# Two robot hands that copy an operator's own

**Who needs it, and why**
- Laboratories that teach robots handling tasks by remote control.
- The operator wears gloves that read every finger joint. The robot repeats the movement at a bench.

**What it is**
- A right and a left five-fingered robot hand on two arms, over a work pad, on a bench stand.

**Movement**
- Each finger spreads 10° to either side and bends at three joints (80°, 80° and 70°), each copied separately. The thumb also has four movements.
- The wrist moves at least 35° each way in one direction and 20° in the other.
- A finger joint turns 90° in 0.2 s, a shoulder or elbow in 0.5 s.

**Loads**
- Any fingertip holds 0.1 kg continuously.
- The fingertips lift a 56 mm cube of 75 g.
- A straight finger presses a switch with 4 N.
- The glove may ask for a pose that an object blocks. This must not damage the finger.
- After a stop or a power failure, arms and hands stay where they are.

**Size and mass**
- Reach from shoulder to fingertip: at least 700 mm.
- Wrist axis to middle fingertip: at most 280 mm. Palm without thumb: at most 130 mm wide.
- Pad: at least 450 x 250 mm.
- Stand: at most 700 wide, 550 deep and 750 mm high.
- Robot: at most 22 kg, for two people to lift.

**Interfaces and surroundings**
- 24 V DC for the arms, and a computer with CAN and USB, in a cabinet beside the bench.
- The bench may be drilled or clamped to.
- Dry, clean indoor laboratory.

**Volume and maker**
- 10 robots a year, from a small robotics prototype workshop.
- No moulds or dies. One fitter assembles with hand tools.

# The design

## What copying a hand demands

Four movements in each of five digits make 20 axes a hand. Two wrist axes and five arm axes place it, so the robot has 54. The hardest cases are a finger held out sideways with 0.1 kg on its pad, an outstretched arm, and a finger blocked at full torque.

The shoulders stand 570 mm above the bench and the pad's top at 80. The pad's outer front corner is then about 590 mm from its shoulder. Links of 275 and 260 mm and a hand of 248 mm give 783 mm, so the elbow is still bent there.

## Where the motors go

| Choice | Taken | Alternative | Why it loses |
|---|---|---|---|
| Fingers | A servo in every joint | Tendons from the forearm | 20 axes pulled both ways need 40 runs across a wrist that moves ±40° and ±25°, and each wrist movement would pull on the fingers |
| Fingers | Four servos a digit | Coupled joints | The brief wants each joint copied separately |
| Wrist | Tilt drive 88 mm back, with two links | Both drives at the wrist | The bend drive fills the crossing. A second, 46 mm long, would start 32 mm off centre and end at 78 |
| Arm links | Milled aluminium | Printed nylon | Nylon is about 40 times less stiff (1.7 against 69 GPa) |

## A finger built round its servo

The micro servo measures 23.5 x 8 x 16.8 mm. With its horn on one side and a bush on the other it takes 21.8 mm. A 1.4 mm wall, a 1 mm cover and 0.8 mm for screw heads and clearance make the segment 25 mm wide. Fingers stand 28 mm apart, so the palm is 114 mm wide, but when they are parallel only 3 mm is left between segments.

The horn carries the next link on one side. On the other a 4 mm printed stub runs in a brass bush in line with the output. One screw from the belly closes the jaws on the servo and holds side cover and cap. A rubber pad under each tip grips.

## Torque, axis by axis

Link masses are estimates.

| Axis | Worst steady load, N m | Rated / peak |
|---|---|---|
| Shoulder swing, lift | 4 kg x 9.81 x 0.36 m + 0.1 x 9.81 x 0.78 = 14.9 | 20 / 40 |
| Arm twist, elbow | 2.3 x 9.81 x 0.23 + 0.1 x 9.81 x 0.51 = 5.7 | 9 / 27 |
| Wrist tilt, bend | 0.7 x 9.81 x 0.11 + 0.1 x 9.81 x 0.25 = 1.0 | 3 / 7 |
| Forearm roll | the same hand, tilted 40° and bent 25°, so 46° off the roll axis: 1.0 x sin 46° = 0.72 | 3 / 7 |
| Finger spread | 0.065 x 9.81 x 0.06 + 0.1 x 9.81 x 0.122 = 0.16 | 0.17 / 0.52 |
| Knuckle | 0.05 x 9.81 x 0.04 + 0.1 x 9.81 x 0.092 = 0.11 | 0.17 / 0.52 |

The spread servo has almost no margin. The outer joints and the shorter thumb carry less.

## The wrist's links and its one-sided axle

A crank on the tilt drive turns the cage through two parallel links with a throw of 14 mm. At 40° the lever shrinks to 10.7 mm, so 7 N m puts 7 / (2 x 0.0107) = 327 N in each link. Beside the 6 mm eye about 38 mm² is left: 9 MPa. Printed PA12 breaks at about 48 MPa, but the eye's notch and repeated load are still to be reckoned in.

The cage hangs on an aluminium axle in two bearings 8.5 mm apart, on one side only; the links occupy the other. The bend drive's peak loads each bearing with 7 / 0.0085 = 820 N. Their seats are therefore in a milled aluminium carrier, screwed to the drive through metal sleeves.

## Arms and stand

Each arm link is a flat beam with a plate across its end. As two pieces, both can be milled from two faces. Drives are centred in shallow recesses, and hubs have a pilot and two pins.

Both swing drives at peak put 80 N m on the stand. The robot's own weight resists with about 17 x 9.81 x 0.22 m = 37 N m, so the rear rail must be bolted or clamped to the bench.

## Pieces

| Pieces | Material | Process | What it asks of the shape |
|---|---|---|---|
| Finger shells, palms, yoke, cage, forearm bracket, wrist plates, crank's hood, links, connector plate, cable clamps | PA12 | Nylon powder printing | Bearing seats and link eyes printed small, then bored or reamed |
| Shoulder plates, arm beams and end plates, crank, pin plate, bearing carrier | Aluminium 6061-T6 | Milling | Pockets with 6.5 mm corners in three of an arm's four beams |
| Wrist axle, pivot pin, spacer, cap | Aluminium 6061-T6 | Turning | Round shapes; flats milled on the axle's flange |
| Joint bushes; link pins | Brass C360; stainless 303 | Turning | Plain diameters |
| Rails and post | Aluminium 6063-T6 | Sawn slotted profile | Few drilled holes |
| Gussets; tip pads | Aluminium 6061-T6; natural rubber | Laser cutting | Flat outlines |
| Hub board; its cover | FR4; PETG | Etched board; filament printing | Cover printed with its roof down |
| Work pad | Foam | Sawn, then milled | Two long rebates |

No piece needs a mould. Bought parts include 40 servos, 14 joint actuators, six 6802 bearings, connectors and screws.

## Blocked fingers, and the way of the leads

A stalled servo takes 8.4 V x 1.1 A = 9.2 W in a 9 g body, and no fuse opens at that current. The board on the back of each hand therefore measures each digit's current, and its controller is to ease a blocked servo back to rated torque. If that fails, the servo can burn whoever touches it, so each servo's lead also needs a resettable fuse that carries a third of 1.1 A and opens at stall. Its rating on a warm hand is still to be worked out, and so is its place: the digit's plug has no poles to spare, so it must sit in the lead before the supply cores are joined. A digit takes 4 x 1.1 = 4.4 A at most, behind a 5 A fuse.

The cabinet needs an 8.4 V supply for the hands beside its 24 V. The two voltages enter the post through connectors of different families. Split bars grip the cables there, and clips leave a loop of slack at each arm joint.

Shoulder, twist and elbow drives have spring-applied brakes, which fall in whenever power goes.

## Assembly and service

The fitter bolts up the stand, then builds each arm outward from the post: drive, plugs, link. The wrist follows. Digits are built on the bench from tip to root, each servo centred before its horn goes on. The four fingers enter the palm together in their clamp. Hub board and hand come last.

One screw opens a finger segment. Changing a servo still means threading its lead back to the hub, because there is no plug in the finger.

## Check against the brief

| Target | Verdict |
|---|---|
| Finger bends of 80°, 80°, 70° | Met: 90°, 90°, 80° |
| Spread of 10° | Missed for one finger alone: it meets its neighbour at about 7°. Neighbours that spread together reach 15°. The finger roots must fan out by 9° from one to the next, not 5°: 7 + 4 = 11°. The guard beside the index finger must then make room, and the hands' poses and their grasp must be worked out again with it |
| Four separate thumb movements | Met: a servo for each |
| Wrist 35° and 20° | Met: 40° and 25° |
| Speed | Met unloaded: 0.14 s and 0.43 s. Under load, to be tested for fingers and elbow. Missed for the shoulder of an outstretched arm: to start and stop in the 0.07 s left asks 51 rad/s², so at least 4 x 0.36² x 51 + 14.9 = 41 N m against 40. Its drives must be stronger or faster |
| 0.1 kg on a fingertip | Not shown, with almost no margin: 0.16 of 0.17 N m on estimated masses. The rated torque is taken as a third of stall, so its heating is to be tested. If it falls short, the spread needs a stronger servo |
| 75 g cube | To be worked out again for the 9° fan. With 5° and friction 0.42 the thumb presses with 0.88 N. With the friction and its own weight that asks at most about 0.15 of 0.17 N m |
| 4 N press | Met briefly: 0.52 / 0.099 = 5.3 N at stall. 4 N takes 0.40 N m, above the rated 0.17, so controller and fuse must let it pass; for how long is to be worked out |
| Blocked finger | Missed as yet: the servos' fuses are still to be chosen and placed, the controller's firmware is still to be written, and its current threshold set on a first finger |
| Staying put without power | Missed at forearm roll and wrist, which have no brakes, so the hand sinks. Only gear friction holds the fingers. Shoulder, twist and elbow hold: their brakes carry 40 and 27 N m against 14.9 and 5.7. Roll, tilt and bend drives need such brakes too, and the cage and the lower arm must grow for them. Whether friction holds a finger at 0.16 N m is to be measured; if not, a battery must keep up the hands' 8.4 V, even after a stop, which must then freeze the fingers' commands |
| Reach 700 mm | Met: 783 |
| Hand 280 long, palm 130 wide | Met: 248 and 114; the width is to be checked again with the wider fan |
| Pad 450 x 250 | Met: 504 x 298 |
| Stand 700 x 550 x 750 | Met: 600 x 459 x 664 |
| 22 kg | 17 kg estimated, without the added brakes and new shoulder drives; to be weighed with them |
| 24 V, CAN, USB | Met in kind. Each arm takes 54 A at peak, and the hands need the extra 8.4 V supply, 22 A each; the buyer is still to be asked for both |
| 10 a year, no moulds or dies | Met: every piece made is printed, cut, machined or etched |
| One fitter, hand tools | Met: keys, screwdrivers, crimping pliers, a soldering iron and a vice |
| Dry, clean laboratory | Met: unsealed plugs and bearings suit it |

Weak spots:
- Clearance of 0.04 mm in each link eye lets the wrist turn 0.33° in the middle and 0.43° at 40°. That is up to 1.9 mm at the fingertip.
- The sag of the outstretched arm is to be measured.
- The 820 N on the tilt bearings is to be checked against the chosen make's static rating.
- Joint ranges are held by software only. A fault could drive an arm into someone, even inside those ranges, so a fence must stand beyond the arms' reach, with a gate that trips the stop. Its distance and height are still to be worked out for the buyer's room and bench: each arm reaches 168 + 783 = 951 mm sideways from the post.
- The grip of the printed jaws on the servos is to be tried on a first finger.

I have yet to put the added brakes, servo fuses, wider fan, fence and new shoulder drives into the model that follows. All five hold up its release: the fan because the palms are printed to it, the drives for their speed, the rest for safety.

design.py (build123d, millimetres) builds the pieces and their assembly, and ends with product, the parts list, where each made piece names the folder of its shop programs. Its other words: bodies: what moves as one, the first standing still; joins: how the copies of a body hold; joints: a tree, each at 0 in the pose drawn; flexible: thin and springy; loops: pins that close a linkage; cables: drawn only; order: each copy with the way it comes from, and how far; show: about six seconds of the product at work; stands: false if it is held, hung or bolted down; mounted: what a wall, door or bench holds; prop: only held or worked on; yearly: how many are made in a year; spec: the ratings, loads, sizes and flows of such a product; drives: what moves each axis; tools: tool points with their payload. Part 1 of 4:

FILE: design.py
"""A right and a left five-fingered hand, with a servo in every joint, on two arms over a work pad."""
import math
from collections import defaultdict, namedtuple
from functools import cache

from build123d import *


# In every link x runs toward the fingertip, y across it and z out of the back of the hand.

# ---- Pose: the arm's five angles; the wrist's tilt and bend; four angles for each digit, index to thumb
POSES = {
    "right": dict(side=1, arm=(-36, 15, -7, 101, -20), wrist=(18, -3),
                  digits=[(-2, 58, 0, -11), (5, 26, 4, -7), (-2, 2, 31, 19), (-11, -11, 52, 34), (-13, -1, 0, 18)]),
    "left": dict(side=-1, arm=(-35, 22, 8, 100, -1), wrist=(21, 18),
                 digits=[(4, 37, 4, 1), (1, 19, 3, -1), (5, -8, 36, 37), (-6, -20, 75, 52), (-9, 12, 1, 16)]),
}
DIGITS = ("index", "middle", "ring", "little", "thumb")
FINGER_RANGES = {"spread": (-15, 15), "knuckle": (-20, 90), "mid": (-3, 90), "end": (-15, 80)}  # neighbours must spread together, or they meet
THUMB_RANGES = {"swing": (-60, 60), "knuckle": (-35, 60), "mid": (0, 100), "end": (-15, 90)}
TILT_RANGE, BEND_RANGE = (-40, 40), (-25, 25)
ARM_RANGES = {"shoulder swing": (-60, 90), "shoulder lift": (0, 90), "arm twist": (-80, 80), "elbow": (0, 120), "forearm roll": (-90, 90)}
ARM_AXES = (*ARM_RANGES, "wrist tilt", "wrist bend")

# ---- Fastenings
M2_CLEAR, M3_CLEAR, M4_CLEAR, M5_CLEAR, M6_CLEAR, M8_CLEAR = 2.3, 3.4, 4.5, 5.5, 6.6, 8.4
M3_HEAD, M4_HEAD, M5_HEAD = 6.2, 7.8, 9.5  # counterbores
PITCHES, TAP_ROOM = {2: 0.4, 3: 0.5, 4: 0.7, 5: 0.8, 6: 1, 8: 1.25}, 2.5  # blind threads are drilled so much deeper
DOWEL_D, DOWEL_LONG, DOWEL_TIGHT, DOWEL_SLIP, DOWEL_DEEP = 3, 8, 2.98, 3.02, 5  # pressed halfway into one reamed hole, slid into the other
DIAMOND_D, DIAMOND_LAND, DIAMOND_WAIST = 2.98, 1, 2.4  # the relieved head of a pair's second pin, where both holes are in metal
SCREW_WAYS = {3: (M3_CLEAR, M3_HEAD), 4: (M4_CLEAR, M4_HEAD)}
M3_SINK, M4_SINK = 6.72, 8.96  # countersinks, ISO 10642
PILOT_2, PILOT_29 = 1.6, 2.3  # for thread-forming screws
INSERT_D, INSERT_LENGTH, INSERT_DEPTH = 4, 5, 7.5  # M3 heat-set inserts and their holes
SHORT_INSERT = 4
SLEEVE_D, SLEEVE_BORE = 6, 3.2  # aluminium sleeves take a screw's clamp past the nylon
WIDE_WASHER_D, WIDE_WASHER = 9, 0.8  # ISO 7093, M3
LEAD_IN = 0.4
PLUG_GRIP = 0.02  # a side, of each plug in its socket
DRIVE_PLUG, BRANCH_PLUG, HARNESS_PLUG, CONNECTOR_TAIL = 7, 11.5, 24, 14  # where their cables leave

# ---- Profiles
PROFILE, SLOT, SLOT_LIP, SLOT_DEEP, SLOT_WIDE, CORE_D = 40, 8.2, 4.5, 12.2, 20, 6.8  # 40 x 40, slot 8
NARROW, NARROW_SLOT, NARROW_LIP, NARROW_DEEP, NARROW_WIDE, NARROW_CORE = 20, 6.2, 1.8, 6.1, 10, 4.2  # 20 x 40, slot 6

# ---- Finger servo KST X08N Plus, about its output: the case toward -x
SERVO_LONG, SERVO_THICK, SERVO_HIGH, SERVO_NOSE = 23.5, 8, 16.8, 6
SERVO_RATED, SERVO_STALL, SERVO_SPEED, SERVO_VOLTS, SERVO_AMPS = 0.17, 0.52, 660, 8.4, 1.1
SERVO_TAIL, SERVO_HALF, SERVO_TOP = SERVO_LONG - SERVO_NOSE, SERVO_THICK / 2, 7.5
SERVO_BOTTOM = SERVO_TOP - SERVO_HIGH
SERVO_LEAD, LEAD_WAY = SERVO_BOTTOM + 2, 4  # where its own lead leaves the tail, and the way that it gets
SPLINE_D, SPLINE_TEETH, SPLINE_TOP = 4, 15, SERVO_TOP + 2.7
PLAY, SNUG = 0.3, 0.2  # between moving faces; a side, round what lies in a pocket as printed
HORN_D, HORN_END, HORN_HOLES, HORN_IN, HORN_OUT = 6.5, 5, (10, 14.5), 9.4, 10.9
EAR_R, EAR_RIM, EAR_OUT, EAR_LIP = 6.5, 2.3, -HORN_OUT, 1  # the tray under a servo's nose, with the bush in line with its output
STUB_D, BUSH_BORE, BUSH_D, BUSH_LONG, BUSH_HOLE = 4, 4.2, 6, 1.5, 6.2  # the second side of each joint
JAW_END, JAW_LAND, PINCH_X, PINCH_Y = -9.5, -2, -14, 8.8  # one screw draws two jaws shut on the case
TONGUE, SLIT = 3, 2  # a jaw that is cut free behind the tail
NOSE_ROOM = 7.7

# ---- Digits
KNUCKLE, BASE, MIDDLE = 30, 37, 26  # from axis to axis
FINGER_TIP, THUMB_TIP = 36, 30
HALF, IDLER_WALL, SIDE_COVER = 12.5, 1.4, 1
WALL_IN, COVER_IN = IDLER_WALL - HALF, HALF - SIDE_COVER
BELLY, SEAM, CROWN = -9, 15.5, 26
HEEL_R, HEEL_AT = 15, 6  # the round at a segment's near end
FRONT = (26, 27, 28.5)  # its far end at belly, waist and seam
MIDDLE_FRONT = (27.5, 28.6, 28.5)  # fuller, to carry the tip's stub
SCALLOP_FROM, SCALLOP_TO, SCALLOP_DEEP, SCALLOP_WIDE = 11, 23, 1.5, 2  # in the belly edge of each side
FLOOR_FROM, FLOOR, JAW_TOP, SPINE_LOW, SPINE_IN = 8.2, -6.5, 11, 4, 2  # inside a segment
SERVO_SLOPE, HORN_SLOPE = 15, 65  # the servo's tail rises clear of the joint behind it, and the horn clear of that tail
CAP_FROM, CAP_HALF, CAP_INSIDE, CAP_WALL, CAP_ROUND, CAP_GAP = -5.5, 7.5, 8.3, 1.6, 2.4, 0.35
WIRE_GATE = 4.5  # the notch in a cap's near wall
NOTCH_WIDE, NOTCH_HIGH = 4, 1.2  # two in its far wall, in line with the nail plate's screws
POST, SCREW_SEAT = 2.7, -7.2  # half the cap's screw post, and the face under that screw's head
TAB_XS, TAB_HIGH, LEDGE_XS = (-3, 1), 1.5, (3, 16)  # the side cover's tab behind the cap's rim, and the cap's ledge on the other side
TIP_ROOT_R, TIP_BELLY, TIP_SHOULDER, TIP_NOSE_R, TIP_ROUND = 7.5, -8.5, 12, 9.5, 4
NAIL_SLOPE, NAIL_HIGH, NAIL_THICK, NAIL_FROM = 15, 11.2, 1.4, 0.5
NAIL_SCREWS, NAIL_HOLES = [(5.2, 3.7), (5.2, -3.7)], [(12, 0), (18, 0)]
NAIL_POCKET = 12, 10
PAD_SLOPE, PAD_LONG, PAD_WIDE, PAD_THICK, PAD_SUNK = 3, 16, 10, 2, 0.5  # the rubber under each tip
KNUCKLE_R, KNUCKLE_FROM = 7.5, 5

# ---- Palm, about the wrist centre, as for the right hand
FINGER_Z = -32
FINGER_ROOTS = [(117, 40, 7.5), (119, 12, 2.5), (117, -16, -2.5), (115, -44, -7.5)]  # x, y, fan
THUMB_ROOT, THUMB_SKEW = (74, 50, -20), 42
BACK_LOW, BACK_TOP, BACK_WALL = -6, 4, 3
FLANGE_R, WEB_FROM, FLANGE_FROM, FLANGE_TO, SPIGOT_D = 33, 38, 47, 54, 20
FLANGE_SCREWS = [(y, z) for y in (-20, 20) for z in (-12, 12)]
FLANGE_ROUND, FLANGE_COVE, FLANGE_HOLE, FLANGE_HOLE_Z = 3, 4, 3, 26
BEAM_FROM, BEAM_TO, PALM_END, PALM_HIGH, PALM_LOW, GUARD, GUARD_TIP, GUARD_BEVEL = 93, 112, 127, 58, -56, 4, 1.2, 7
BACK_END = 133
PALM_SEAM, CLAMP_LOW, CLAMP_PLATE = FINGER_Z + SERVO_TOP, -44, 2.7
CLAMP_SCREWS, CLAMP_PEGS, CLAMP_SEAT = [(99, y) for y in (25, -2, -29)], [(97, 18), (97, -22)], -39
WINDOW_WIDE, WINDOW_HIGH, WINDOW_Z = 16, 12, -14  # in the beam
POCKET_LIP = -8.5  # where the walls of a root servo's pocket end
CLAMP_HEEL, CLAMP_GAP = 2, 0.4  # the clamp stands on its heel and on the servos
CLAMP_HOLE, PEG_HOLE, PEG_DEEP, PEG_SLOT = 3.6, 3.4, 2.5, 4.2  # ISO 273 coarse; one peg stands in a hole, the other in a slot
LUG_HALF, LUG_TOP, LUG_NOSE = 11, 23, -3.6

# ---- Hub board and its cover
BOARD_AT, BOARD_X, BOARD_Y, BOARD_T, BOARD_LIFT = (95, -12), 42, 60, 1.6, 2.5
BOARD_R, BOARD_HOLE = 2, 2.2
BOARD_HOLES = [(x, y) for x in (-17, 2.5) for y in (-26, 26)]
BRANCH_X, BRANCH_YS, BRANCH_PITCH, BRANCH_HOLE = 12, (22, 11, 0, -11, -22), 2, 0.75  # JST PHD sockets, two rows of four
BRANCH_PINS = [(row * BRANCH_PITCH, (column - 1.5) * BRANCH_PITCH) for column in range(4) for row in range(2)]
BRANCH_WIDE, BRANCH_HIGH, BRANCH_MOUTH = 9.9, 5, 9
FEEDS, FEED_PITCH = [(0, 14), (0, -14)], 5  # XT30 sockets
USB_X = -18  # USB type C socket
COVER_WALL, COVER_ROOM, COVER_TOP = 1.2, 1, 11.6

# ---- Bought joint actuators. A ring of tapped holes is its radius, count and first angle; deep: those of output, front and rear;
# cup: the room that the heads of the output's screws take; brake: what the rotor's brake adds behind the case
Drive = namedtuple("Drive", "name r long brake output_r screw output front rear deep cup rated peak speed")
SMALL = Drive("Wrist drive", 28, 45, 0, 17.5, 3, (13.5, 6, 0), (25, 6, 30), (19, 4, 45), (6, 6.5, 6), 34, 3, 7, 720)
MEDIUM = SMALL._replace(name="Elbow drive", r=28.5, long=52, brake=15, rated=9, peak=27, speed=210)
LARGE = Drive("Shoulder drive", 40, 61, 14, 26, 4, (20, 8, 22.5), (35, 8, 22.5), (34, 4, 45), (8, 11, 8), 49, 20, 40, 210)
OUTPUT_OUT, PILOT_D, PILOT_LONG, HUB_SEAT = 1, 16, 1.5, 6
PRINTED_PILOT, MILLED_PILOT = PILOT_D - 2 * SNUG, PILOT_D - 0.1
DRIVE_SOCKETS, DRIVE_SOCKET_IN = (160, 200), 6  # their angles, and how far they lie from the rear
SERVICE_PORT = 16  # its angle
HUB_D, HUB_WAY = 2 * SMALL.output_r + 1, 2 * SMALL.output_r + 3

# ---- Arm, from the post to the wrist centre. Each link is a milled beam with a plate across its end
SHOULDER_Z, SHOULDER_OUT, UPPER_ARM, LOWER_ARM = 570, 168, 275, 260
TWIST_AT, ROLL_AT = 130, 99  # front faces of the drives that lie along the upper and the lower arm
RING, REGISTER, REGISTER_PLAY = 7, 2, 0.1  # the floor that a drive is screwed to, and the rim that centres it
HUB_HIGH, CUP_WALL, HUB_ROOM = 7.5, 2.5, 1  # the cup that reaches through that floor to the output
END_PLATE, END_SEAT, END_SCREW, END_THREAD, END_EDGE = RING + REGISTER, 4, 5, 10, 7
WALL, END_WALL, RIB, BAY_R = 3, 16, 10, 6.5  # round a beam's bays
SHOULDER_SCREW, SLOT_PIN_AT, SLOT_PIN_D, SLOT_PIN_LONG, SLOT_PIN_HOLE = 62, 48, 8, 14, 7.98
SWING_FACE = PROFILE / 2 + RING + LARGE.long + LARGE.brake + OUTPUT_OUT - SHOULDER_OUT
TWIST_FACE, ROLL_FACE = TWIST_AT + OUTPUT_OUT - UPPER_ARM, ROLL_AT + OUTPUT_OUT - LOWER_ARM
# A beam lies about the middle of the drive across it: the radius there, half its width at its end, z of its top, its depth, x of its end and of its rib
Beam = namedtuple("Beam", "drive radius half top deep end rib")
SHOULDER_BEAM = Beam(LARGE, LARGE.r + WALL, 32, -LARGE.cup / 2, (LARGE.long - LARGE.cup) / 2 + RING, SWING_FACE + END_PLATE, None)
UPPER_BEAM = Beam(LARGE, MEDIUM.r + WALL, MEDIUM.r + WALL, -LARGE.long / 2 - OUTPUT_OUT - HUB_HIGH, 18, TWIST_AT - REGISTER, 70)
ELBOW_BEAM = Beam(MEDIUM, MEDIUM.r + WALL, 24, -MEDIUM.cup / 2, (MEDIUM.long - MEDIUM.cup) / 2 + RING, TWIST_FACE + HUB_HIGH + END_PLATE, -75)
LOWER_BEAM = Beam(MEDIUM, ELBOW_BEAM.half, ELBOW_BEAM.half, -MEDIUM.long / 2 - OUTPUT_OUT - HUB_HIGH, 14, ROLL_AT - REGISTER, 50)
LEAD_D, HARNESS_D, WIRE_D = 7, 8, 2.6  # the drives' leads; the hand's harness; single wires at the wrist
CLIP_WIDE, CLIP_BAND, CLIP_LEGS, CLIP_REACH, CLIP_SCREW, CLIP_THREAD = 10, 1.2, 2.6, 8, 4, 7  # P-clips; reach: from the screw to the cable's jacket

# ---- Wrist, about its centre
CAGE_HALF, CAGE_END, CAGE_SIDE, CAGE_FRONT, CAGE_ROUND = 20, 29.5, 32.5, -25, 4
LID_SCREWS = [(x, z) for x in (-15.5, 15.5) for z in (-28, 28)]
CORNER_SEAT = CAGE_END - 2.6  # the corner screws recur on the idler's side, with sunk heads
YOKE_IN, YOKE_OUT, YOKE_R, YOKE_TAB = 30, 38, 31, 14
YOKE_SCREWS, YOKE_SEAT, WEB_SEAT = [(42.5, -6.5), (42.5, 6.5)], 35, 42.5
FOOT_FROM, FOOT_END, FOOT_HALF, FOOT_SEAT = 32, -14.5, 17.3, 34.5  # the drive cheek's foot behind the web
BEARING_BORE, BEARING_D, BEARING_W, SHOULDER_D, LIP_D, RECESS_D = 15, 24, 5, 17.5, 21.5, 28  # 6802
SEAT_D, CARRIER_SEAT, PIN_D = BEARING_D - 0.06, BEARING_D - 0.01, BEARING_BORE + 0.01  # press fits: in nylon, in aluminium and on aluminium
PIN_LONG, PIN_STEP, PIN_HEAD, PIN_HEAD_D, PIN_THREAD, PIN_DRILLED = 13, 0.4, 1.6, 22, 9, 11.5
PIN_SCREW, PIN_CORE, PIN_HOLE = 4, 3.3, 15.1
IDLER_BEARING, TILT_BEARINGS = 31, (35, 43.5)
TILT_TOP, SPACER = TILT_BEARINGS[1] + BEARING_W, TILT_BEARINGS[1] - TILT_BEARINGS[0] - BEARING_W  # the spacer is faced to match the lip between the outer rings
PIVOT_D, PIVOT_THICK, PIVOT_PILOT, PIVOT_PILOT_LONG = 50, 2.5, 14, 1.5  # the flange of the tilt axle
PIVOT_SEAT, PIVOT_HOLE = 32, PIVOT_PILOT + 0.1
PIVOT_TOP = PIVOT_SEAT + PIVOT_THICK
AXLE_TOP, AXLE_SOCKET, AXLE_SOCKET_DEEP, AXLE_PLUG = TILT_TOP - PLAY, 10, 2, 9.95  # the axle ends short of its cap, which so clamps the inner rings
SEAT_X, SEAT_Y, SEAT_HALF = 15.5, 13, 19  # the inserts on both sides of the cage stand in its thick corners
PIVOT_SCREWS = [(s * SEAT_X, k * SEAT_Y) for s in (1, -1) for k in (-1, 0, 1)]
PIN_PLATE_SCREWS, PIN_PLATE_DOWELS = [p for p in PIVOT_SCREWS if p[1]], [p for p in PIVOT_SCREWS if not p[1]]
FOREARM = 88  # from the wrist centre back to the tilt drive
TILT_FRONT, FRONT_PLATE = -20, 5
PLATE_IN, PLATE_OUT, PLATE_END_R, PLATE_HEAD_R, PLATE_WALL, PLATE_SEAT = 35, 50, 19, 25, 1.5, 40
CARRIER_R, CARRIER_HALF, CARRIER_HEAD, CARRIER_ROUND = PLATE_END_R - PLATE_WALL - SNUG, 8, PLATE_HEAD_R - PLATE_WALL - SNUG, 7  # the aluminium bar inside the outer plate
CARRIER_DOWELS, CARRIER_POCKET, CARRIER_SINK = [(-19 - FOREARM, 0), (24 - FOREARM, 0)], 26, 30.4
HOOK_AT, HOOK_WIDE, HOOK_THICK, HOOK_BARB = -42, 10, 1.4, 0.8  # two hooks hold the outer plate on it
BRIDGE_FROM, BRIDGE_TO, BRIDGE_HALF, EAR_TOP = -152, -140, 24, 62
BRIDGE_SCREWS = [(-146, -19), (-146, 19)]
HUB_SLEEVE, REAR_SLEEVE = BRIDGE_FROM - ROLL_FACE, PLATE_IN - TILT_FRONT - SMALL.long  # through the bracket's hub and its leaf
HUB_GRIP = HUB_SLEEVE + 0.2  # the hub stands proud of its sleeves, so that the washers squeeze it before they seat
ARM_PLUG_Z, ARM_PLUG_SCREW = 52, 18
CRANK_R, THROW, LINK_FACE, LINK_WIDE, LINK_THICK, LINK_EYE = 20.5, 14, -38, 11, 7.7, 6  # throw and eyes
CRANK_FACE, CHEEK_FACE = TILT_FRONT - OUTPUT_OUT, CAGE_FRONT - OUTPUT_OUT
HOOD_FACE, HOOD_FROM, CRANK_POST, CRANK_COVER = -48.6, -11, 9, 2.4
CRANK_D, CRANK_BAR, CRANK_THREAD, HOOD_FLOOR = 38, 16, 8, 1.5  # the aluminium crank inside its hood
JOURNAL_D, JOURNAL_LONG, COLLAR_D, COLLAR = LINK_EYE - 0.04, 8.3, 10, 2  # the links' pins
LINK_SOCKET, LINK_SHANK, LINK_SHANK_LONG = 6, 6.03, 5.8  # pressed into reamed holes
LINK_SCREW, LINK_THREAD, LINK_DRILLED = 4, 7.2, 8.5
LINK_SEATS = [(0, s * THROW, LINK_FACE) for s in (1, -1)]
LINK_Z = LINK_FACE - COLLAR - JOURNAL_LONG / 2

# ---- Stand
FRAME_X, FRAME_Y, POST_HIGH, POST_X = 600, 300, 660, 10
POST_Y, FOOT, FOOT_SCREW, FOOT_THREAD = (FRAME_Y + PROFILE) / 2, 125, 8, 18
GUSSET, GUSSET_LONG, GUSSET_HIGH, GUSSET_R = 5, 100, 68, 4  # a plate between the post and each foot
GUSSET_HOLES = [(PROFILE / 2, PROFILE / 2), (PROFILE / 2, 55), (GUSSET_LONG - PROFILE / 2, PROFILE / 2)]
GUSSET_CORNERS = [(1, 1), (GUSSET_LONG, 1), (GUSSET_LONG, PROFILE), (PROFILE, GUSSET_HIGH), (1, GUSSET_HIGH)]
REAR_RAIL, REAR_SCREWS, BENCH_HOLES = 380, (-PROFILE - GUSSET, PROFILE + GUSSET), (-170, 170)
INLET_Z, INLET_OUT, INLET_SCREW = 440, 8, 25  # the connector plate behind the post
INLET_XS = (36, 55, 72)  # shoulder, arm and hand
# 24 V and 8.4 V have connectors of different families, so that no plug enters the other's inlet
Connector = namedtuple("Connector", "name wide high pitch columns")
POWER_INLET, HAND_INLET = Connector("Power inlet", 19, 13, 5.7, 3), Connector("Panel connector", 26, 10, 4.2, 6)
INLETS = [(s * x, kind) for s in (1, -1) for x, kind in zip(INLET_XS, (POWER_INLET, POWER_INLET, HAND_INLET))]
OUTLETS = [(INLET_XS[0] - 4.5, LEAD_D), (INLET_XS[0] + 4.5, LEAD_D), (INLET_XS[1], LEAD_D), (INLET_XS[2], HARNESS_D)]  # where the cables leave, and their sizes
RELIEF_AT, RELIEF_LONG, RELIEF_HIGH, RELIEF_XS = -29, 10, 10, (PROFILE / 2 + 0.5, INLET_XS[-1] + 14)  # the split bar that grips their jackets
RELIEF_SQUEEZE, RELIEF_SCREWS, RELIEF_SEAT = 0.7, (25, 47.8, 81), -8.2
WASHER = 1.6
RAIL_X, RAIL_Y = (FRAME_X - PROFILE) / 2, (FRAME_Y - PROFILE) / 2
RAIL_BORE, END_CAP = 13, 4
MAT_X, MAT_Y, MAT_T, MAT_R = 504, 298, 40, 5
MAT_STEP, MAT_STEP_WIDE = 5, FRAME_Y - 2 * PROFILE - 1  # its underside drops between the cross rails
CUBE, CUBE_AT, CUBE_TURN, CUBE_LIFT = 56, (11, -17), 6, 75

X, Y, Z = Vector(1, 0, 0), Vector(0, 1, 0), Vector(0, 0, 1)
CUT, BOTH = Mode.SUBTRACT, (1, -1)
STANDING = (Align.CENTER, Align.CENTER, Align.MIN)


# ================================================================ Features
def aim(at, way):
    """The place at a point whose z points along way."""
    return Plane(origin=at, z_dir=way).location


def ring(radius, count, first):
    return [(radius * math.cos(a), radius * math.sin(a)) for a in (math.radians(first + 360 * k / count) for k in range(count))]


def block(xs, ys, zs, mode=Mode.ADD, at=Location()):
    """A block between two values on each axis."""
    with Locations(at * Pos(*(sum(v) / 2 for v in (xs, ys, zs)))):
        Box(*(abs(v[1] - v[0]) for v in (xs, ys, zs)), mode=mode)


def boss(points, way, d, length, mode=Mode.ADD, at=Location()):
    with Locations(*[at * aim(p, way) for p in points]):
        Cylinder(d / 2, length, align=STANDING, mode=mode)


def spigot(points, way, d, length, at=Location()):
    """A boss with a lead-in at its end."""
    boss(points, way, d, length - LEAD_IN, at=at)
    with Locations(*[at * aim(Vector(p) + way * (length - LEAD_IN), way) for p in points]):
        Cone(d / 2, d / 2 - LEAD_IN, LEAD_IN, align=STANDING)


def bore(points, way, d, depth, mouth=0.0, at=Location()):
    """Holes from the points along way; mouth is the diameter of a lead-in or countersink."""
    boss(points, way, d, depth, CUT, at)
    if mouth:
        with Locations(*[at * aim(p, way) for p in points]):
            Cone(mouth / 2, d / 2, (mouth - d) / 2, align=STANDING, mode=CUT)


def screw_way(seats, way, d, head, depth, back, at=Location()):
    """Clearance holes from the heads' seats along way, and their counterbores behind."""
    bore(seats, way, d, depth, at=at)
    bore(seats, -way, head, back, at=at)


def tapped_holes(points, way, d, depth):
    bore(points, way, d, depth)
    bore(points, way, d - PITCHES[d], depth + TAP_ROOM)


def dowel_holes(points, way, d=DOWEL_TIGHT, depth=DOWEL_DEEP, at=Location()):
    bore(points, way, d, depth, round(d) + 2 * LEAD_IN, at)


def insert_holes(points, way, depth=INSERT_DEPTH):
    bore(points, way, INSERT_D, depth, INSERT_D + 0.6)


def outline(points, radius=0.0):
    with BuildSketch() as sketch:
        with BuildLine():
            Polyline(*points, close=True)
        make_face()
        if radius:
            fillet(sketch.vertices(), radius)
    return sketch.sketch


def lobe(radius, reach, half, corner=2):
    """A disc that runs out, on its tangents, to a square end at x = reach."""
    a = math.atan2(half, abs(reach)) + math.acos(radius / math.hypot(reach, half))
    way = math.copysign(1, reach)
    x, y = way * radius * math.cos(a), radius * math.sin(a)
    with BuildSketch() as sketch:
        with BuildLine():
            Polyline((x, -y), (reach, -half), (reach, half), (x, y))
            ThreePointArc((x, y), (-way * radius, 0), (x, -y))
        make_face()
        if corner:
            fillet([v for v in sketch.vertices() if abs(v.X - reach) < 1e-6], corner)
    return sketch.sketch


def across(y):
    """The plane at y whose sketch axes are x and z."""
    return Plane.XZ.offset(-y)


def servo_pocket(at, play=0.0):
    """A servo goes in along its shaft, onto its bottom and against its tail. The jaws bear on the half nearer the mouth."""
    land, free = SERVO_HALF + play, SERVO_HALF + SNUG
    wall = [(SERVO_BOTTOM, free), *([] if play else [(JAW_LAND - 1, free), (JAW_LAND, land)]), (SERVO_TOP - 1, land), (SERVO_TOP, land + LEAD_IN), (HALF, land + LEAD_IN)]
    section = outline(wall + [(y, -z) for y, z in reversed(wall)])
    extrude(at * Plane.YZ.offset(-SERVO_TAIL).location * section, amount=SERVO_LONG + SNUG, dir=Plane(at).x_dir, mode=CUT)


def servo_cradle(at, play=0.0):
    """The pocket, with an ear that holds the servo's nose and the joint's bush."""
    extrude(at * across(EAR_OUT).location * lobe(EAR_R, PINCH_X, EAR_R, 0), amount=SERVO_BOTTOM + EAR_RIM - EAR_OUT, dir=Plane(at).y_dir)
    block((0, SERVO_NOSE + SNUG + EAR_LIP), (EAR_OUT, SERVO_BOTTOM + EAR_RIM), (-SERVO_HALF / 2, SERVO_HALF / 2), at=at)
    servo_pocket(at, play)
    bush_hole(at)


def bush_hole(at=Location()):
    bore([(0, EAR_OUT, 0)], Y, BUSH_HOLE, SERVO_BOTTOM - EAR_OUT, BUSH_HOLE + 2 * PLAY, at)


def stub(at=Location()):
    """The journal that runs in a bush."""
    spigot([(0, WALL_IN, 0)], Y, STUB_D, SERVO_BOTTOM - 0.1 - WALL_IN, at)


def pinch_tongue(at, s=1):
    """Frees the jaw on one side of a pocket, and gives it a screw into the other."""
    seat = -s * (SERVO_HALF + TONGUE)
    block((-SERVO_TAIL - SLIT, -SERVO_TAIL), (SERVO_BOTTOM, HALF), (seat, s * SLIT / 2), CUT, at)
    block((-SERVO_TAIL - SLIT, 0), (SERVO_BOTTOM, HALF), (seat, -s * HALF), CUT, at)
    bore([(PINCH_X, PINCH_Y, seat)], s * Z, M2_CLEAR, TONGUE, at=at)
    bore([(PINCH_X, PINCH_Y, s * (SERVO_HALF + LEAD_IN))], s * Z, PILOT_2, 5.5, 2.2, at)


def horn_seat(at=Location()):
    """The bed of a horn's arm, with the pilots of its two screws."""
    extrude(at * across(HORN_IN).location * horn_outline(SNUG), amount=HALF - HORN_IN, dir=Plane(at).y_dir, mode=CUT)
    bore([(x, HORN_IN, 0) for x in HORN_HOLES], -Y, PILOT_2, 5.5, 2.2, at)


def taper(near_r, far_r, length):
    """Two circles on x and their tangents."""
    a = math.asin((near_r - far_r) / length)
    near, far = (near_r * math.sin(a), near_r * math.cos(a)), (length + far_r * math.sin(a), far_r * math.cos(a))
    with BuildSketch() as sketch:
        with BuildLine():
            ThreePointArc(near, (-near_r, 0), (near[0], -near[1]))
            Line((near[0], -near[1]), (far[0], -far[1]))
            ThreePointArc((far[0], -far[1]), (length + far_r, 0), far)
            Line(far, near)
        make_face()
    return sketch.sketch


def horn_outline(play=0.0):
    return taper(HORN_D / 2 + play, HORN_END / 2 + play, HORN_HOLES[-1])


def output_dowels(drive):
    return ring(drive.output[0], 2, 90)


def printed_hub(at):
    """The pilot and the two dowels of a nylon hub, about the face of a wrist drive's output."""
    spigot([(0, 0, 0)], -Z, PRINTED_PILOT, PILOT_LONG, at)
    dowel_holes(output_dowels(SMALL), Z, at=at)


def connector_window(kind, at, depth):
    block((0, depth), *[(-v / 2 - PLAY, v / 2 + PLAY) for v in (kind.wide, kind.high)], CUT, at)
    bore([(0, s * ARM_PLUG_SCREW, 0) for s in BOTH], X, PILOT_29, 10, 3, at)


# ================================================================ Digits
UPRIGHT = Rot(90, 0, 0)  # a root servo, its output toward the back of the hand


def servo_place(length):
    return Pos(length, 0, 0) * Rot(0, SERVO_SLOPE, 0)


@cache
def segment_skin(front):
    """The outside of a segment: a round heel, and a scallop in each belly edge."""
    heel_top = HEEL_AT - math.sqrt(HEEL_R**2 - (SEAM - HEEL_AT) ** 2)
    with BuildPart() as part:
        with BuildSketch(Plane.XZ) as side:
            with BuildLine():
                ThreePointArc((heel_top, SEAM), (HEEL_AT - HEEL_R, HEEL_AT), (HEEL_AT, BELLY))
                Line((HEEL_AT, BELLY), (front[0], BELLY))
                ThreePointArc((front[0], BELLY), (front[1], HEEL_AT), (front[2], SEAM))
                Line((front[2], SEAM), (heel_top, SEAM))
            make_face()
            fillet(side.vertices().sort_by_distance((front[0], BELLY, 0))[0], 3)
        extrude(amount=HALF, both=True)
        chamfer([e for f in part.faces().filter_by(Axis.Y) for e in f.edges() if e.center().Z < SEAM - 0.1], 0.4)
        with BuildSketch(*[across(s * HALF) for s in BOTH]):
            with BuildLine():
                ThreePointArc((SCALLOP_FROM, BELLY), ((SCALLOP_FROM + SCALLOP_TO) / 2, BELLY + SCALLOP_DEEP), (SCALLOP_TO, BELLY))
                Line((SCALLOP_TO, BELLY), (SCALLOP_FROM, BELLY))
            make_face()
        extrude(amount=SCALLOP_WIDE, both=True, mode=CUT)
    return part.part


def segment(length, front):
    """A wall with the stub, a spine that the horn is screwed to, and two jaws round its own servo. The inside is"""
    at, screw, tail = servo_place(length), length + PINCH_X, length - SERVO_TAIL
    with BuildPart() as part:
        add(segment_skin(front))
        block((-HEEL_R, BASE), (COVER_IN, HALF), (BELLY, SEAM), CUT)
        with BuildSketch(across(WALL_IN)):  # what the link before it sweeps
            Circle(NOSE_ROOM)
            add(outline([(-HEEL_R, BELLY), (FLOOR_FROM, BELLY), (FLOOR_FROM, SPINE_LOW), (TAB_XS[1] + 0.5, SPINE_LOW), (TAB_XS[1] + 0.5, SEAM), (-HEEL_R, SEAM)]))
        extrude(amount=2 * HALF, dir=Y, mode=CUT)
        block((length + JAW_END, BASE), (WALL_IN, HALF), (BELLY, SEAM), CUT)
        block((0, tail - 0.5), (SERVO_BOTTOM, HALF), (FLOOR, SPINE_LOW), CUT)  # parts the jaws behind the tail
        block((-SERVO_TAIL - SLIT, -SERVO_TAIL), (SERVO_BOTTOM, HALF), (-SERVO_HALF - LEAD_IN, 0), CUT, at)
        with BuildSketch(across(SERVO_BOTTOM)):  # way for the leads
            add(outline([(0, SPINE_LOW), (tail + 2, SPINE_LOW), (tail + 2, JAW_TOP), (BASE, JAW_TOP), (BASE, SEAM), (0, SEAM)]))
        extrude(amount=SPINE_IN - SERVO_BOTTOM, dir=Y, mode=CUT)
        for x, zs in ((screw, (BELLY, SCREW_SEAT + SIDE_COVER)), (MIDDLE + PINCH_X, (JAW_TOP, SEAM))):  # room for the screw's head and the cap's posts
            block((x - POST - SNUG, BASE), (PINCH_Y - POST - SNUG, HALF), zs, CUT)
        bore([(screw, PINCH_Y, BELLY)], Z, M2_CLEAR, SEAM - BELLY)
        horn_seat(Rot(0, -HORN_SLOPE, 0))
        block((0, MIDDLE + PINCH_X - POST), (HORN_IN, HALF), (SPINE_LOW, SEAM), CUT)
        stub()
    return part.part


def make_base_segment():
    with BuildPart() as part:
        add(segment(BASE, FRONT))
        servo_cradle(servo_place(BASE))
    return part.part


def make_middle_segment():
    """The tip lies between its sides, so here the bush is in the tip."""
    with BuildPart() as part:
        add(segment(MIDDLE, MIDDLE_FRONT))
        servo_pocket(servo_place(MIDDLE))
        stub(servo_place(MIDDLE))
    return part.part


def side_cover(length, front):
    """The smooth side over the horns. The belly screw passes both its lugs, and its tab stands behind the cap's rim. That it comes off is"""
    screw = length + PINCH_X
    with BuildPart() as part:
        add(segment_skin(front))
        block((-HEEL_R, BASE), (-HALF, COVER_IN), (BELLY, SEAM), CUT)
        for z in (SCREW_SEAT, JAW_TOP):
            block((screw - POST, screw + POST), (PINCH_Y - POST, COVER_IN), (z, z + SIDE_COVER))
        bore([(screw, PINCH_Y, BELLY)], Z, M2_CLEAR, SEAM - BELLY)
        block(TAB_XS, (COVER_IN - SIDE_COVER - SNUG, COVER_IN), (SEAM - SIDE_COVER, SEAM))
        block(TAB_XS, (COVER_IN - SIDE_COVER - SNUG, COVER_IN - SNUG), (SEAM, SEAM + TAB_HIGH))
        chamfer(part.edges().group_by(Axis.Z)[-1], PLAY)
    return part.part


def make_base_cover():
    return side_cover(BASE, FRONT)


def make_middle_cover():
    return side_cover(MIDDLE, MIDDLE_FRONT)


def make_segment_cap():
    """The bevelled back of either segment, hollow for the leads. The belly screw ends in one of its two posts."""
    rim, roof = SEAM + CAP_GAP, CROWN - CAP_WALL
    with BuildPart() as part:
        with BuildSketch(Plane.YZ.offset(CAP_FROM)) as section:
            add(outline([(-HALF, rim), (HALF, rim), (HALF, rim + 2), (CAP_HALF, CROWN), (-CAP_HALF, CROWN), (-HALF, rim + 2)]))
            fillet([v for v in section.vertices() if v.Y > rim + 1], 3)
        extrude(amount=FRONT[2] - CAP_FROM, dir=X)
        fillet([e for f in part.faces().filter_by(Axis.X) for e in f.edges() if e.center().Z > rim + 0.1], CAP_ROUND)
        with BuildSketch(Plane.YZ.offset(CAP_FROM + CAP_WALL)):
            half = [(CAP_INSIDE, rim), (CAP_INSIDE, roof - 4), (CAP_HALF - 1.5, roof)]
            add(outline(half + [(-y, z) for y, z in reversed(half)]))
        extrude(amount=FRONT[2] - CAP_FROM - 2 * CAP_WALL, dir=X, mode=CUT)
        block((CAP_FROM, CAP_FROM + CAP_WALL), (-CAP_INSIDE, CAP_INSIDE), (rim, rim + WIRE_GATE), CUT)
        for _, y in NAIL_SCREWS:
            block((FRONT[2] - CAP_WALL, FRONT[2]), (y - NOTCH_WIDE / 2, y + NOTCH_WIDE / 2), (rim, rim + NOTCH_HIGH), CUT)
        for x in (MIDDLE + PINCH_X, BASE + PINCH_X):  # posts, ledge and the pocket for the side cover's tab
            block((x - POST, x + POST), (PINCH_Y - POST, COVER_IN - SNUG), (JAW_TOP + SIDE_COVER, rim + 3.5))
            bore([(x, PINCH_Y, JAW_TOP + SIDE_COVER)], Z, PILOT_2, 6.5, 2.2)
        block(LEDGE_XS, (WALL_IN, -CAP_INSIDE), (SEAM, rim))
        block(LEDGE_XS, (SERVO_BOTTOM + SNUG, -CAP_INSIDE), (SEAM - TAB_HIGH, SEAM))
        block((TAB_XS[0] - SNUG, TAB_XS[1] + SNUG), (COVER_IN - SIDE_COVER - 2 * SNUG, COVER_IN), (rim, SEAM + TAB_HIGH + SNUG), CUT)
    return part.part


NAIL = Rot(0, NAIL_SLOPE, 0) * Pos(0, 0, NAIL_HIGH)  # the flat back of a tip
UNDERSIDE = Pos(0, 0, TIP_BELLY) * Rot(0, -PAD_SLOPE, 0)


@cache
def tip_skin(length):
    """A wedge with a flat back, a round nose and a rounded pad."""
    nose, shoulder = length - TIP_NOSE_R, TIP_SHOULDER
    a = math.atan2(HORN_OUT, shoulder - nose) - math.acos(TIP_NOSE_R / math.hypot(HORN_OUT, shoulder - nose))
    x, y = nose + TIP_NOSE_R * math.cos(a), TIP_NOSE_R * math.sin(a)
    with BuildPart() as part:
        with BuildSketch() as plan:
            with BuildLine():
                Polyline((x, y), (shoulder, HORN_OUT), (-HALF, HORN_OUT), (-HALF, -HORN_OUT), (shoulder, -HORN_OUT), (x, -y))
                ThreePointArc((x, -y), (length, 0), (x, y))
            make_face()
            fillet([v for v in plan.vertices() if abs(v.X - shoulder) < 0.01], 12)
        extrude(amount=CROWN, both=True)
        split(bisect_by=Plane(NAIL), keep=Keep.BOTTOM)
        split(bisect_by=Plane(UNDERSIDE), keep=Keep.TOP)
        pad = min(part.faces(), key=lambda f: f.normal_at().Z)
        fillet([e for e in pad.edges() if e.center().X > 1 - HALF], TIP_ROUND)
    return part.part


def pad_place(length):
    """The middle of the face that a tip grips with."""
    return UNDERSIDE * Pos(length - TIP_NOSE_R - (PAD_LONG - PAD_WIDE) / 2, 0, PAD_SUNK - PAD_THICK)


def make_tip_pad():
    with BuildPart() as part:
        with BuildSketch():
            SlotOverall(PAD_LONG, PAD_WIDE)
        extrude(amount=PAD_THICK)
    return part.part


def tip(length):
    corner = (NAIL * Pos(NAIL_FROM, 0, -NAIL_THICK)).position
    with BuildPart() as part:
        add(tip_skin(length))
        split(bisect_by=Plane(NAIL).offset(-NAIL_THICK), keep=Keep.BOTTOM)
        with BuildSketch(Plane.XZ):  # the cheek is round about its axis
            Circle(TIP_ROOT_R)
            add(outline([(-2, -7), (NOSE_ROOM, TIP_BELLY - 1), (BASE, TIP_BELLY - 1), (BASE, HALF), (corner.X, HALF), (corner.X, corner.Z - 0.2), (-3, 6.8)]))
        extrude(amount=HALF, both=True, mode=Mode.INTERSECT)
        with BuildSketch(across(SERVO_BOTTOM - SNUG)):  # what the servo sweeps; the horn is the other cheek
            Circle(NOSE_ROOM)
            add(outline([(-HALF, -HALF), (SERVO_NOSE, -HALF), (SERVO_NOSE, 0), (corner.X, 0), (corner.X, HALF), (-HALF, HALF)]))
        extrude(amount=2 * HALF, dir=Y, mode=CUT)
        bush_hole()
        horn_seat()
        with BuildSketch(Plane(NAIL)):  # hollow under the nail plate
            with Locations(((NAIL_HOLES[0][0] + NAIL_HOLES[1][0]) / 2, 0)):
                RectangleRounded(*NAIL_POCKET, 2)
        extrude(amount=-8, mode=CUT)
        bore([(*p, -NAIL_THICK) for p in NAIL_SCREWS], -Z, PILOT_2, 7.5, at=NAIL)
        with BuildSketch(Plane(pad_place(length))):
            SlotOverall(PAD_LONG + 2 * SNUG, PAD_WIDE + 2 * SNUG)
        extrude(amount=PAD_THICK, mode=CUT)
    return part.part


def nail(length):
    with BuildPart() as part:
        add(tip_skin(length))
        block((NAIL_FROM, 2 * length), (-HALF, HALF), (-NAIL_THICK, 1), Mode.INTERSECT, NAIL)
        chamfer(max(part.faces(), key=lambda f: f.normal_at().Z).edges(), 0.5)
        with BuildSketch(Plane(NAIL).offset(-NAIL_THICK)):  # pilot in the tip's hollow
            with Locations(((NAIL_HOLES[0][0] + NAIL_HOLES[1][0]) / 2, 0)):
                RectangleRounded(*(v - 2 * SNUG for v in NAIL_POCKET), 2)
        extrude(amount=-1, taper=15)
        bore(NAIL_SCREWS, -Z, M2_CLEAR, 3, at=NAIL)
        bore(NAIL_HOLES, -Z, 1.8, 3, at=NAIL)
    return part.part


def make_fingertip():
    return tip(FINGER_TIP)


def make_thumb_tip():
    return tip(THUMB_TIP)


def make_finger_nail_plate():
    return nail(FINGER_TIP)


def make_thumb_nail_plate():
    return nail(THUMB_TIP)


def make_knuckle_block():
    """Lies between the root servo's horn and bush, and pinches the knuckle servo at right angles to it."""
    at, tail = Pos(KNUCKLE, 0, 0), KNUCKLE - SERVO_TAIL
    with BuildPart() as part:
        with BuildSketch(Plane.XY.offset(-HALF)):
            add(outline([(KNUCKLE_FROM, -KNUCKLE_R), (NOSE_ROOM, EAR_OUT), (KNUCKLE + JAW_END, EAR_OUT), (KNUCKLE + JAW_END, COVER_IN - SNUG),
                         (tail - SLIT, COVER_IN - SNUG), (KNUCKLE_FROM, KNUCKLE_R)]))
            Circle(NOSE_ROOM, mode=CUT)
        extrude(amount=HALF + HORN_IN, dir=Z)
        with BuildSketch(Plane.XY.offset(-HALF)):
            add(lobe(KNUCKLE_R, NOSE_ROOM + 1, KNUCKLE_R, 0))
        extrude(amount=IDLER_WALL, dir=Z)
        stub(UPRIGHT)
        horn_seat(UPRIGHT)
        servo_cradle(at)
        pinch_tongue(at)
        block((0, tail), (SERVO_BOTTOM, SERVO_BOTTOM + LEAD_WAY), (-SLIT, HORN_IN), CUT)  # way for the lead
        block((0, tail), (EAR_OUT, SERVO_BOTTOM), (SERVO_HALF, HORN_IN), CUT)
    return part.part


def make_joint_bush():
    """Glued in line with its servo's output"""
    return make_sleeve(BUSH_BORE, BUSH_D, 0, BUSH_LONG)


# ================================================================ Palm
def root_place(digit, side=1):
    """Where a digit's first axis (z) stands on the palm."""
    if digit == "thumb":
        x, y, z = THUMB_ROOT
        return Pos(x, side * y, z) * Rot(0, 0, side * (90 + THUMB_SKEW)) * Rot(0, 90, 0)
    x, y, fan = FINGER_ROOTS[DIGITS.index(digit)]
    return Pos(x, side * y, FINGER_Z) * Rot(0, 0, side * fan)


def beam_plan():
    """The beam over the four root servos, with the guard beside the index finger."""
    front = [(x + POCKET_LIP - 0.5, y) for x, y, _ in FINGER_ROOTS]
    inner = PALM_HIGH - GUARD
    with BuildSketch() as plan:
        add(outline([(BEAM_FROM, PALM_LOW), (front[3][0] - 1.5, PALM_LOW), front[1], (front[0][0] - 1.5, inner), (PALM_END - GUARD_BEVEL, inner),
                     (PALM_END, PALM_HIGH - GUARD_TIP), (PALM_END, PALM_HIGH), (BEAM_FROM + 9, PALM_HIGH), (BEAM_FROM, PALM_HIGH - 9)]))
        for corner in [Vector(v) for v in plan.vertices()]:  # the guard's outside is well rounded
            fillet(plan.vertices().sort_by_distance(corner)[0], 10 if corner.X < BEAM_FROM + 10 and corner.Y > 0 else 0.5 if corner.Y > inner else 0.9)
    return plan.sketch

@cache
def make_right_palm():
    """The back of the hand, with the round wrist flange, the finger beam and the thumb's lug."""
    thumb = root_place("thumb")
    lug_back = THUMB_ROOT[2] - BACK_TOP
    with BuildPart() as part:
        with BuildSketch(Plane.XY.offset(BACK_LOW)):
            add(outline([(FLANGE_FROM + 1, -26), (66, PALM_LOW), (BACK_END - 3, PALM_LOW), (BACK_END, 0), (BACK_END, PALM_HIGH),
                         (BEAM_FROM + 8, PALM_HIGH), (86, 45), (66, 50), (FLANGE_FROM + 1, 26)], 4))
        extrude(amount=BACK_TOP - BACK_LOW, dir=Z)
        fillet(part.edges().group_by(Axis.Z)[-1], 3)
        with BuildSketch(Plane.XY.offset(BACK_LOW)):  # pockets between ribs
            for x, long, ys in ((74, 32, (-12, 12)), (79, 22, (-38,)), (120, 14, (-40, -15, 11, 38))):
                with Locations(*[(x, y) for y in ys]):
                    RectangleRounded(long, 21, 3)
        extrude(amount=BACK_TOP - BACK_WALL - BACK_LOW, mode=CUT)
        with BuildSketch(Plane.XY.offset(PALM_SEAM)):
            add(beam_plan())
        extrude(amount=BACK_LOW + 1 - PALM_SEAM, dir=Z)
        with BuildSketch(Plane.YZ.offset(BEAM_FROM)):  # windows in the beam
            with Locations(*[(y, WINDOW_Z) for _, y, _ in FINGER_ROOTS]):
                RectangleRounded(WINDOW_WIDE, WINDOW_HIGH, 3)
        extrude(amount=BEAM_TO - BEAM_FROM, mode=CUT)
        with BuildPart() as flange:
            boss([(FLANGE_FROM, 0, 0)], X, 2 * FLANGE_R, FLANGE_TO - FLANGE_FROM)
            fillet(flange.edges().group_by(Axis.X)[-1], FLANGE_ROUND)
        with BuildSketch(Plane.XZ):  # the cove from the flange to the back
            with Locations((FLANGE_TO, BACK_TOP)):
                Rectangle(FLANGE_COVE, FLANGE_COVE, align=Align.MIN)
            with Locations((FLANGE_TO + FLANGE_COVE, BACK_TOP + FLANGE_COVE)):
                Circle(FLANGE_COVE, mode=CUT)
        extrude(amount=FLANGE_R - FLANGE_ROUND - 2, both=True)
        bore([(FLANGE_TO, 0, FLANGE_HOLE_Z)], -X, FLANGE_HOLE, FLANGE_TO - FLANGE_FROM)
        bore([(FLANGE_FROM, 0, 0)], X, SPIGOT_D + 2 * SNUG, 3, SPIGOT_D + 1.5)
        bore([(FLANGE_FROM, y, z) for y, z in FLANGE_SCREWS], X, M4_CLEAR, FLANGE_TO - FLANGE_FROM)
        bore([(FLANGE_TO, y, z) for y, z in FLANGE_SCREWS], -X, 9, 1)
        with BuildSketch(Plane.YZ.offset(FLANGE_TO)):  # nut traps
            with Locations(*FLANGE_SCREWS):
                RegularPolygon(3.65, 6, major_radius=False)
        extrude(amount=-4, mode=CUT)
        with BuildPart() as lug:
            with BuildSketch(Plane(thumb * Rot(90, 0, 0))) as side:
                add(outline([(lug_back, -HALF), (POCKET_LIP, -HALF), (POCKET_LIP, HALF), (LUG_NOSE, HALF), (LUG_NOSE, LUG_TOP), (lug_back, LUG_TOP)]))
                fillet(side.vertices().group_by(Axis.Y)[-1], 8)
            extrude(amount=LUG_HALF, both=True)
            chamfer([e for f in lug.faces().sort_by(SortBy.AREA) if len(f.edges()) > 4 for e in f.edges()], 1)
        servo_cradle(thumb * UPRIGHT)
        pinch_tongue(thumb * UPRIGHT, -1)
        block((lug_back, -SERVO_TAIL), (SERVO_BOTTOM, SERVO_BOTTOM + LEAD_WAY + EAR_RIM), (-LEAD_WAY / 2, LEAD_WAY / 2), CUT, thumb * UPRIGHT)  # way for the lead
        block((1 - WINDOW_HIGH, -1), (-LUG_HALF - LEAD_WAY - 1, -LUG_HALF), (-LUG_TOP, 0), CUT, thumb)  # the thumb's leads dive into the first window
        insert_holes([(*p, PALM_SEAM) for p in CLAMP_SCREWS], Z)
        bore([(*p, PALM_SEAM) for p in CLAMP_PEGS], Z, PEG_HOLE, PEG_DEEP, 4)
        with BuildSketch(Plane.XY.offset(PALM_SEAM)):
            with Locations(CLAMP_PEGS[1]):
                SlotOverall(PEG_SLOT, PEG_HOLE, rotation=90)
        extrude(amount=PEG_DEEP, mode=CUT)
        stands = [(BOARD_AT[0] + x, BOARD_AT[1] + y) for x, y in BOARD_HOLES]
        boss([(*p, BACK_LOW + 3) for p in stands], Z, 5.5, BACK_TOP + BOARD_LIFT - BACK_LOW - 3)
        bore([(*p, BACK_TOP + BOARD_LIFT) for p in stands], -Z, PILOT_2, 7.5, 2.2)
    return part.part


def make_left_palm():
    with BuildPart() as part:
        add(make_right_palm())
        mirror(about=Plane.XZ, mode=Mode.REPLACE)
    return part.part


@cache
def make_right_palm_clamp():
    """The inside of the hand. Its pockets hold the four root servos against the beam."""
    with BuildPart() as part:
        with BuildSketch(Plane.XY.offset(CLAMP_LOW)):
            add(beam_plan())
        extrude(amount=PALM_SEAM - CLAMP_LOW, dir=Z)
        with BuildSketch(Plane.XY.offset(CLAMP_LOW)):  # the plate that a grasp closes on
            add(beam_plan())
            add(outline([(BEAM_FROM + 8, PALM_LOW + 1), (BEAM_FROM + 8, 18), (68, -4), (68, -44)], 6))
        extrude(amount=CLAMP_PLATE, dir=Z)
        block((BEAM_FROM + CLAMP_HEEL, BACK_END), (2 * PALM_LOW, 2 * PALM_HIGH), (PALM_SEAM - CLAMP_GAP, 0), CUT)
        for digit in DIGITS[:4]:  # each pocket, with a way for the lead
            at = root_place(digit) * UPRIGHT
            servo_cradle(at, SNUG)
            block((-2 * SERVO_TAIL, -SERVO_TAIL), (SERVO_BOTTOM, HALF), (-LEAD_WAY / 2, LEAD_WAY / 2), CUT, at)
        block((PALM_END - 13, PALM_END - 3), (PALM_HIGH - GUARD - 1, PALM_HIGH + 1), (CLAMP_LOW + 3.5, FINGER_Z + 1), CUT)  # window in the guard
        screw_way([(*p, CLAMP_SEAT) for p in CLAMP_SCREWS], Z, CLAMP_HOLE, M3_HEAD, 20, 6)
        spigot([(*p, PALM_SEAM - CLAMP_GAP) for p in CLAMP_PEGS], Z, 3, 2 + CLAMP_GAP)
    return part.part


def make_left_palm_clamp():
    with BuildPart() as part:
        add(make_right_palm_clamp())
        mirror(about=Plane.XZ, mode=Mode.REPLACE)
    return part.part


def make_hub_board():
    with BuildPart() as part:
        with BuildSketch():
            RectangleRounded(BOARD_X, BOARD_Y, BOARD_R)
        extrude(amount=BOARD_T)
        bore(BOARD_HOLES, Z, BOARD_HOLE, BOARD_T)
        bore([(x, y + s * FEED_PITCH / 2) for x, y in FEEDS for s in BOTH], Z, 2.7, BOARD_T)
        bore([(BRANCH_X + u, y + v) for y in BRANCH_YS for u, v in BRANCH_PINS], Z, BRANCH_HOLE, BOARD_T)
    return part.part


def make_hub_cover():
    """A translucent hood, about the board's underside."""
    long, wide, roof = BOARD_X + 2 * COVER_ROOM, BOARD_Y + 2 * COVER_ROOM, COVER_TOP - COVER_WALL
    with BuildPart() as part:
        with BuildSketch(Plane.XY.offset(PLAY - BOARD_LIFT)):
            RectangleRounded(long + 2 * COVER_WALL, wide + 2 * COVER_WALL, 5)
        extrude(amount=COVER_TOP + BOARD_LIFT - PLAY)
        chamfer(part.edges().group_by(Axis.Z)[-1], 3)
        with BuildPart(mode=CUT) as room:
            with BuildSketch(Plane.XY.offset(-BOARD_LIFT)):
                RectangleRounded(long, wide, 5 - COVER_WALL)
            extrude(amount=roof + BOARD_LIFT)
            chamfer(room.edges().group_by(Axis.Z)[-1], 2.4)
        boss([(*p, BOARD_T) for p in BOARD_HOLES], Z, 5.2, roof - BOARD_T + 0.5)
        bore(BOARD_HOLES, Z, 2.5, COVER_TOP)
        block((BRANCH_X, long), (BRANCH_YS[-1] - 5.5, BRANCH_YS[0] + 5.5), (-BOARD_LIFT, BOARD_T + BRANCH_HIGH + 0.5), CUT)
        block((-long, USB_X), (-6.5, 6.5), (-BOARD_LIFT, BOARD_T + 5.2), CUT)
        for x, y in FEEDS:
            block((x - 3.2, x + 3.2), (y - 5.7, y + 5.7), (roof - 1, COVER_TOP), CUT)
    return part.part


# ================================================================ Wrist
def make_yoke_web():
    """Joins the yoke's two cheeks and carries the hand's flange."""
    with BuildPart() as part:
        boss([(WEB_FROM, 0, 0)], X, 2 * FLANGE_R, FLANGE_FROM - WEB_FROM)
        chamfer(part.edges().group_by(Axis.X)[0], 2)
        block((0, FLANGE_TO), (-YOKE_IN, YOKE_IN), (-FLANGE_TO, FLANGE_TO), Mode.INTERSECT)
        spigot([(FLANGE_FROM, 0, 0)], X, SPIGOT_D, 2.5)
        bore([(WEB_FROM, 0, 0)], X, SPIGOT_D - 6, FLANGE_TO)
        screw_way([(WEB_SEAT, y, z) for y, z in FLANGE_SCREWS[2:]], X, M4_CLEAR, M4_HEAD, 5, 5)
        bore([(WEB_FROM, y, z) for y, z in FLANGE_SCREWS[:2]], X, M4_CLEAR, FLANGE_FROM - WEB_FROM)
        for s in BOTH:
            insert_holes([(x, s * YOKE_IN, z) for x, z in YOKE_SCREWS], -s * Y)
    return part.part


def yoke_cheek(s):
    with BuildPart() as part:
        with BuildSketch(across(s * YOKE_IN)):
            add(lobe(YOKE_R, FLANGE_FROM - PLAY, YOKE_TAB))
        extrude(amount=YOKE_OUT - YOKE_IN, dir=s * Y)
        chamfer(part.edges().group_by(Axis.Y)[-1 if s > 0 else 0], 0.6)
        screw_way([(x, s * YOKE_SEAT, z) for x, z in YOKE_SCREWS], -s * Y, M3_CLEAR, M3_HEAD, 6, 4)
    return part.part


ALONG = Rot(0, 90, 0)  # a drive whose output looks along the link
BRACKET_HUB, CRANK_HUB, CHEEK_HUB = Pos(ROLL_FACE, 0, 0) * ALONG, Pos(0, 0, CRANK_FACE) * Rot(180, 0, 90), Pos(0, CHEEK_FACE, 0) * Rot(90, 0, 0)


def make_drive_cheek():
    with BuildPart() as part:
        add(yoke_cheek(-1))
        block((FOOT_FROM, WEB_FROM), (-YOKE_IN, FOOT_END), (-FOOT_HALF, FOOT_HALF))
        screw_way([(FOOT_SEAT, y, z) for y, z in FLANGE_SCREWS[:2]], X, M4_CLEAR, M4_HEAD, WEB_FROM - FOOT_SEAT, FOOT_SEAT - FOOT_FROM)
        boss([(0, -YOKE_IN, 0)], Y, HUB_D, YOKE_IN + CHEEK_FACE)
        printed_hub(CHEEK_HUB)
        bore([(0, -YOKE_OUT, 0)], Y, 10, YOKE_OUT)
        screw_way([(x, CHEEK_FACE - HUB_SEAT, z) for x, z in ring(*SMALL.output)], Y, M3_CLEAR, M3_HEAD, 7, 7)
    return part.part


def make_idler_cheek():
    with BuildPart() as part:
        add(yoke_cheek(1))
        bore([(0, YOKE_IN, 0)], Y, LIP_D, YOKE_OUT)
        bore([(0, IDLER_BEARING + BEARING_W, 0)], -Y, SEAT_D, BEARING_W, BEARING_D + 2 * LEAD_IN)
        bore([(0, IDLER_BEARING + BEARING_W, 0)], Y, RECESS_D, BEARING_W)
    return part.part


def make_cage():
    """Holds the bend drive between the tilt axle's flange and the plate with the links' pins."""
    rear = CAGE_FRONT + SMALL.long + PLAY
    with BuildPart() as part:
        with BuildSketch(across(CAGE_FRONT)):
            RectangleRounded(2 * CAGE_HALF, 2 * CAGE_SIDE, CAGE_ROUND)
        extrude(amount=CAGE_END - CAGE_FRONT, dir=Y)
        block((-CAGE_HALF, CAGE_HALF), (-SEAT_HALF, SEAT_HALF), (-PIVOT_SEAT, PIVOT_SEAT))  # square corners under both seats
        boss([(0, rear, 0)], Y, 2 * YOKE_IN, CAGE_END - rear)
        boss([(0, CAGE_END, 0)], Y, SHOULDER_D, IDLER_BEARING - CAGE_END)
        bore([(0, CAGE_FRONT, 0)], Y, 2 * (SMALL.r + PLAY), rear - CAGE_FRONT, 2 * (SMALL.r + PLAY + LEAD_IN))
        bore([(0, IDLER_BEARING, 0)], -Y, PIN_HOLE, PIN_LONG - BEARING_W, PIN_HOLE + 0.6)
        bore([(0, rear, 0)], Y, M4_CLEAR, 5, M4_SINK)
        bore([(0, 0, PIVOT_SEAT)], Z, PIVOT_D + 2 * PLAY, PIVOT_THICK)
        bore([(0, 0, PIVOT_SEAT)], -Z, PIVOT_HOLE, 6, PIVOT_HOLE + 0.6)
        insert_holes([(*p, PIVOT_SEAT) for p in PIVOT_SCREWS], -Z, SHORT_INSERT + 1)
        block((-CAGE_HALF, CAGE_HALF), (-SEAT_HALF - PLAY, SEAT_HALF + PLAY), (-CAGE_SIDE, -PIVOT_SEAT), CUT)
        insert_holes([(*p, -PIVOT_SEAT) for p in PIN_PLATE_SCREWS], Z, SHORT_INSERT + 1)
        dowel_holes([(*p, -PIVOT_SEAT) for p in PIN_PLATE_DOWELS], Z)
        insert_holes([(x, CAGE_FRONT, z) for x, z in LID_SCREWS], Y)
        screw_way([(x, CORNER_SEAT, z) for x, z in LID_SCREWS], -Y, PILOT_29, M3_HEAD, 10, CAGE_END - CORNER_SEAT)
    return part.part
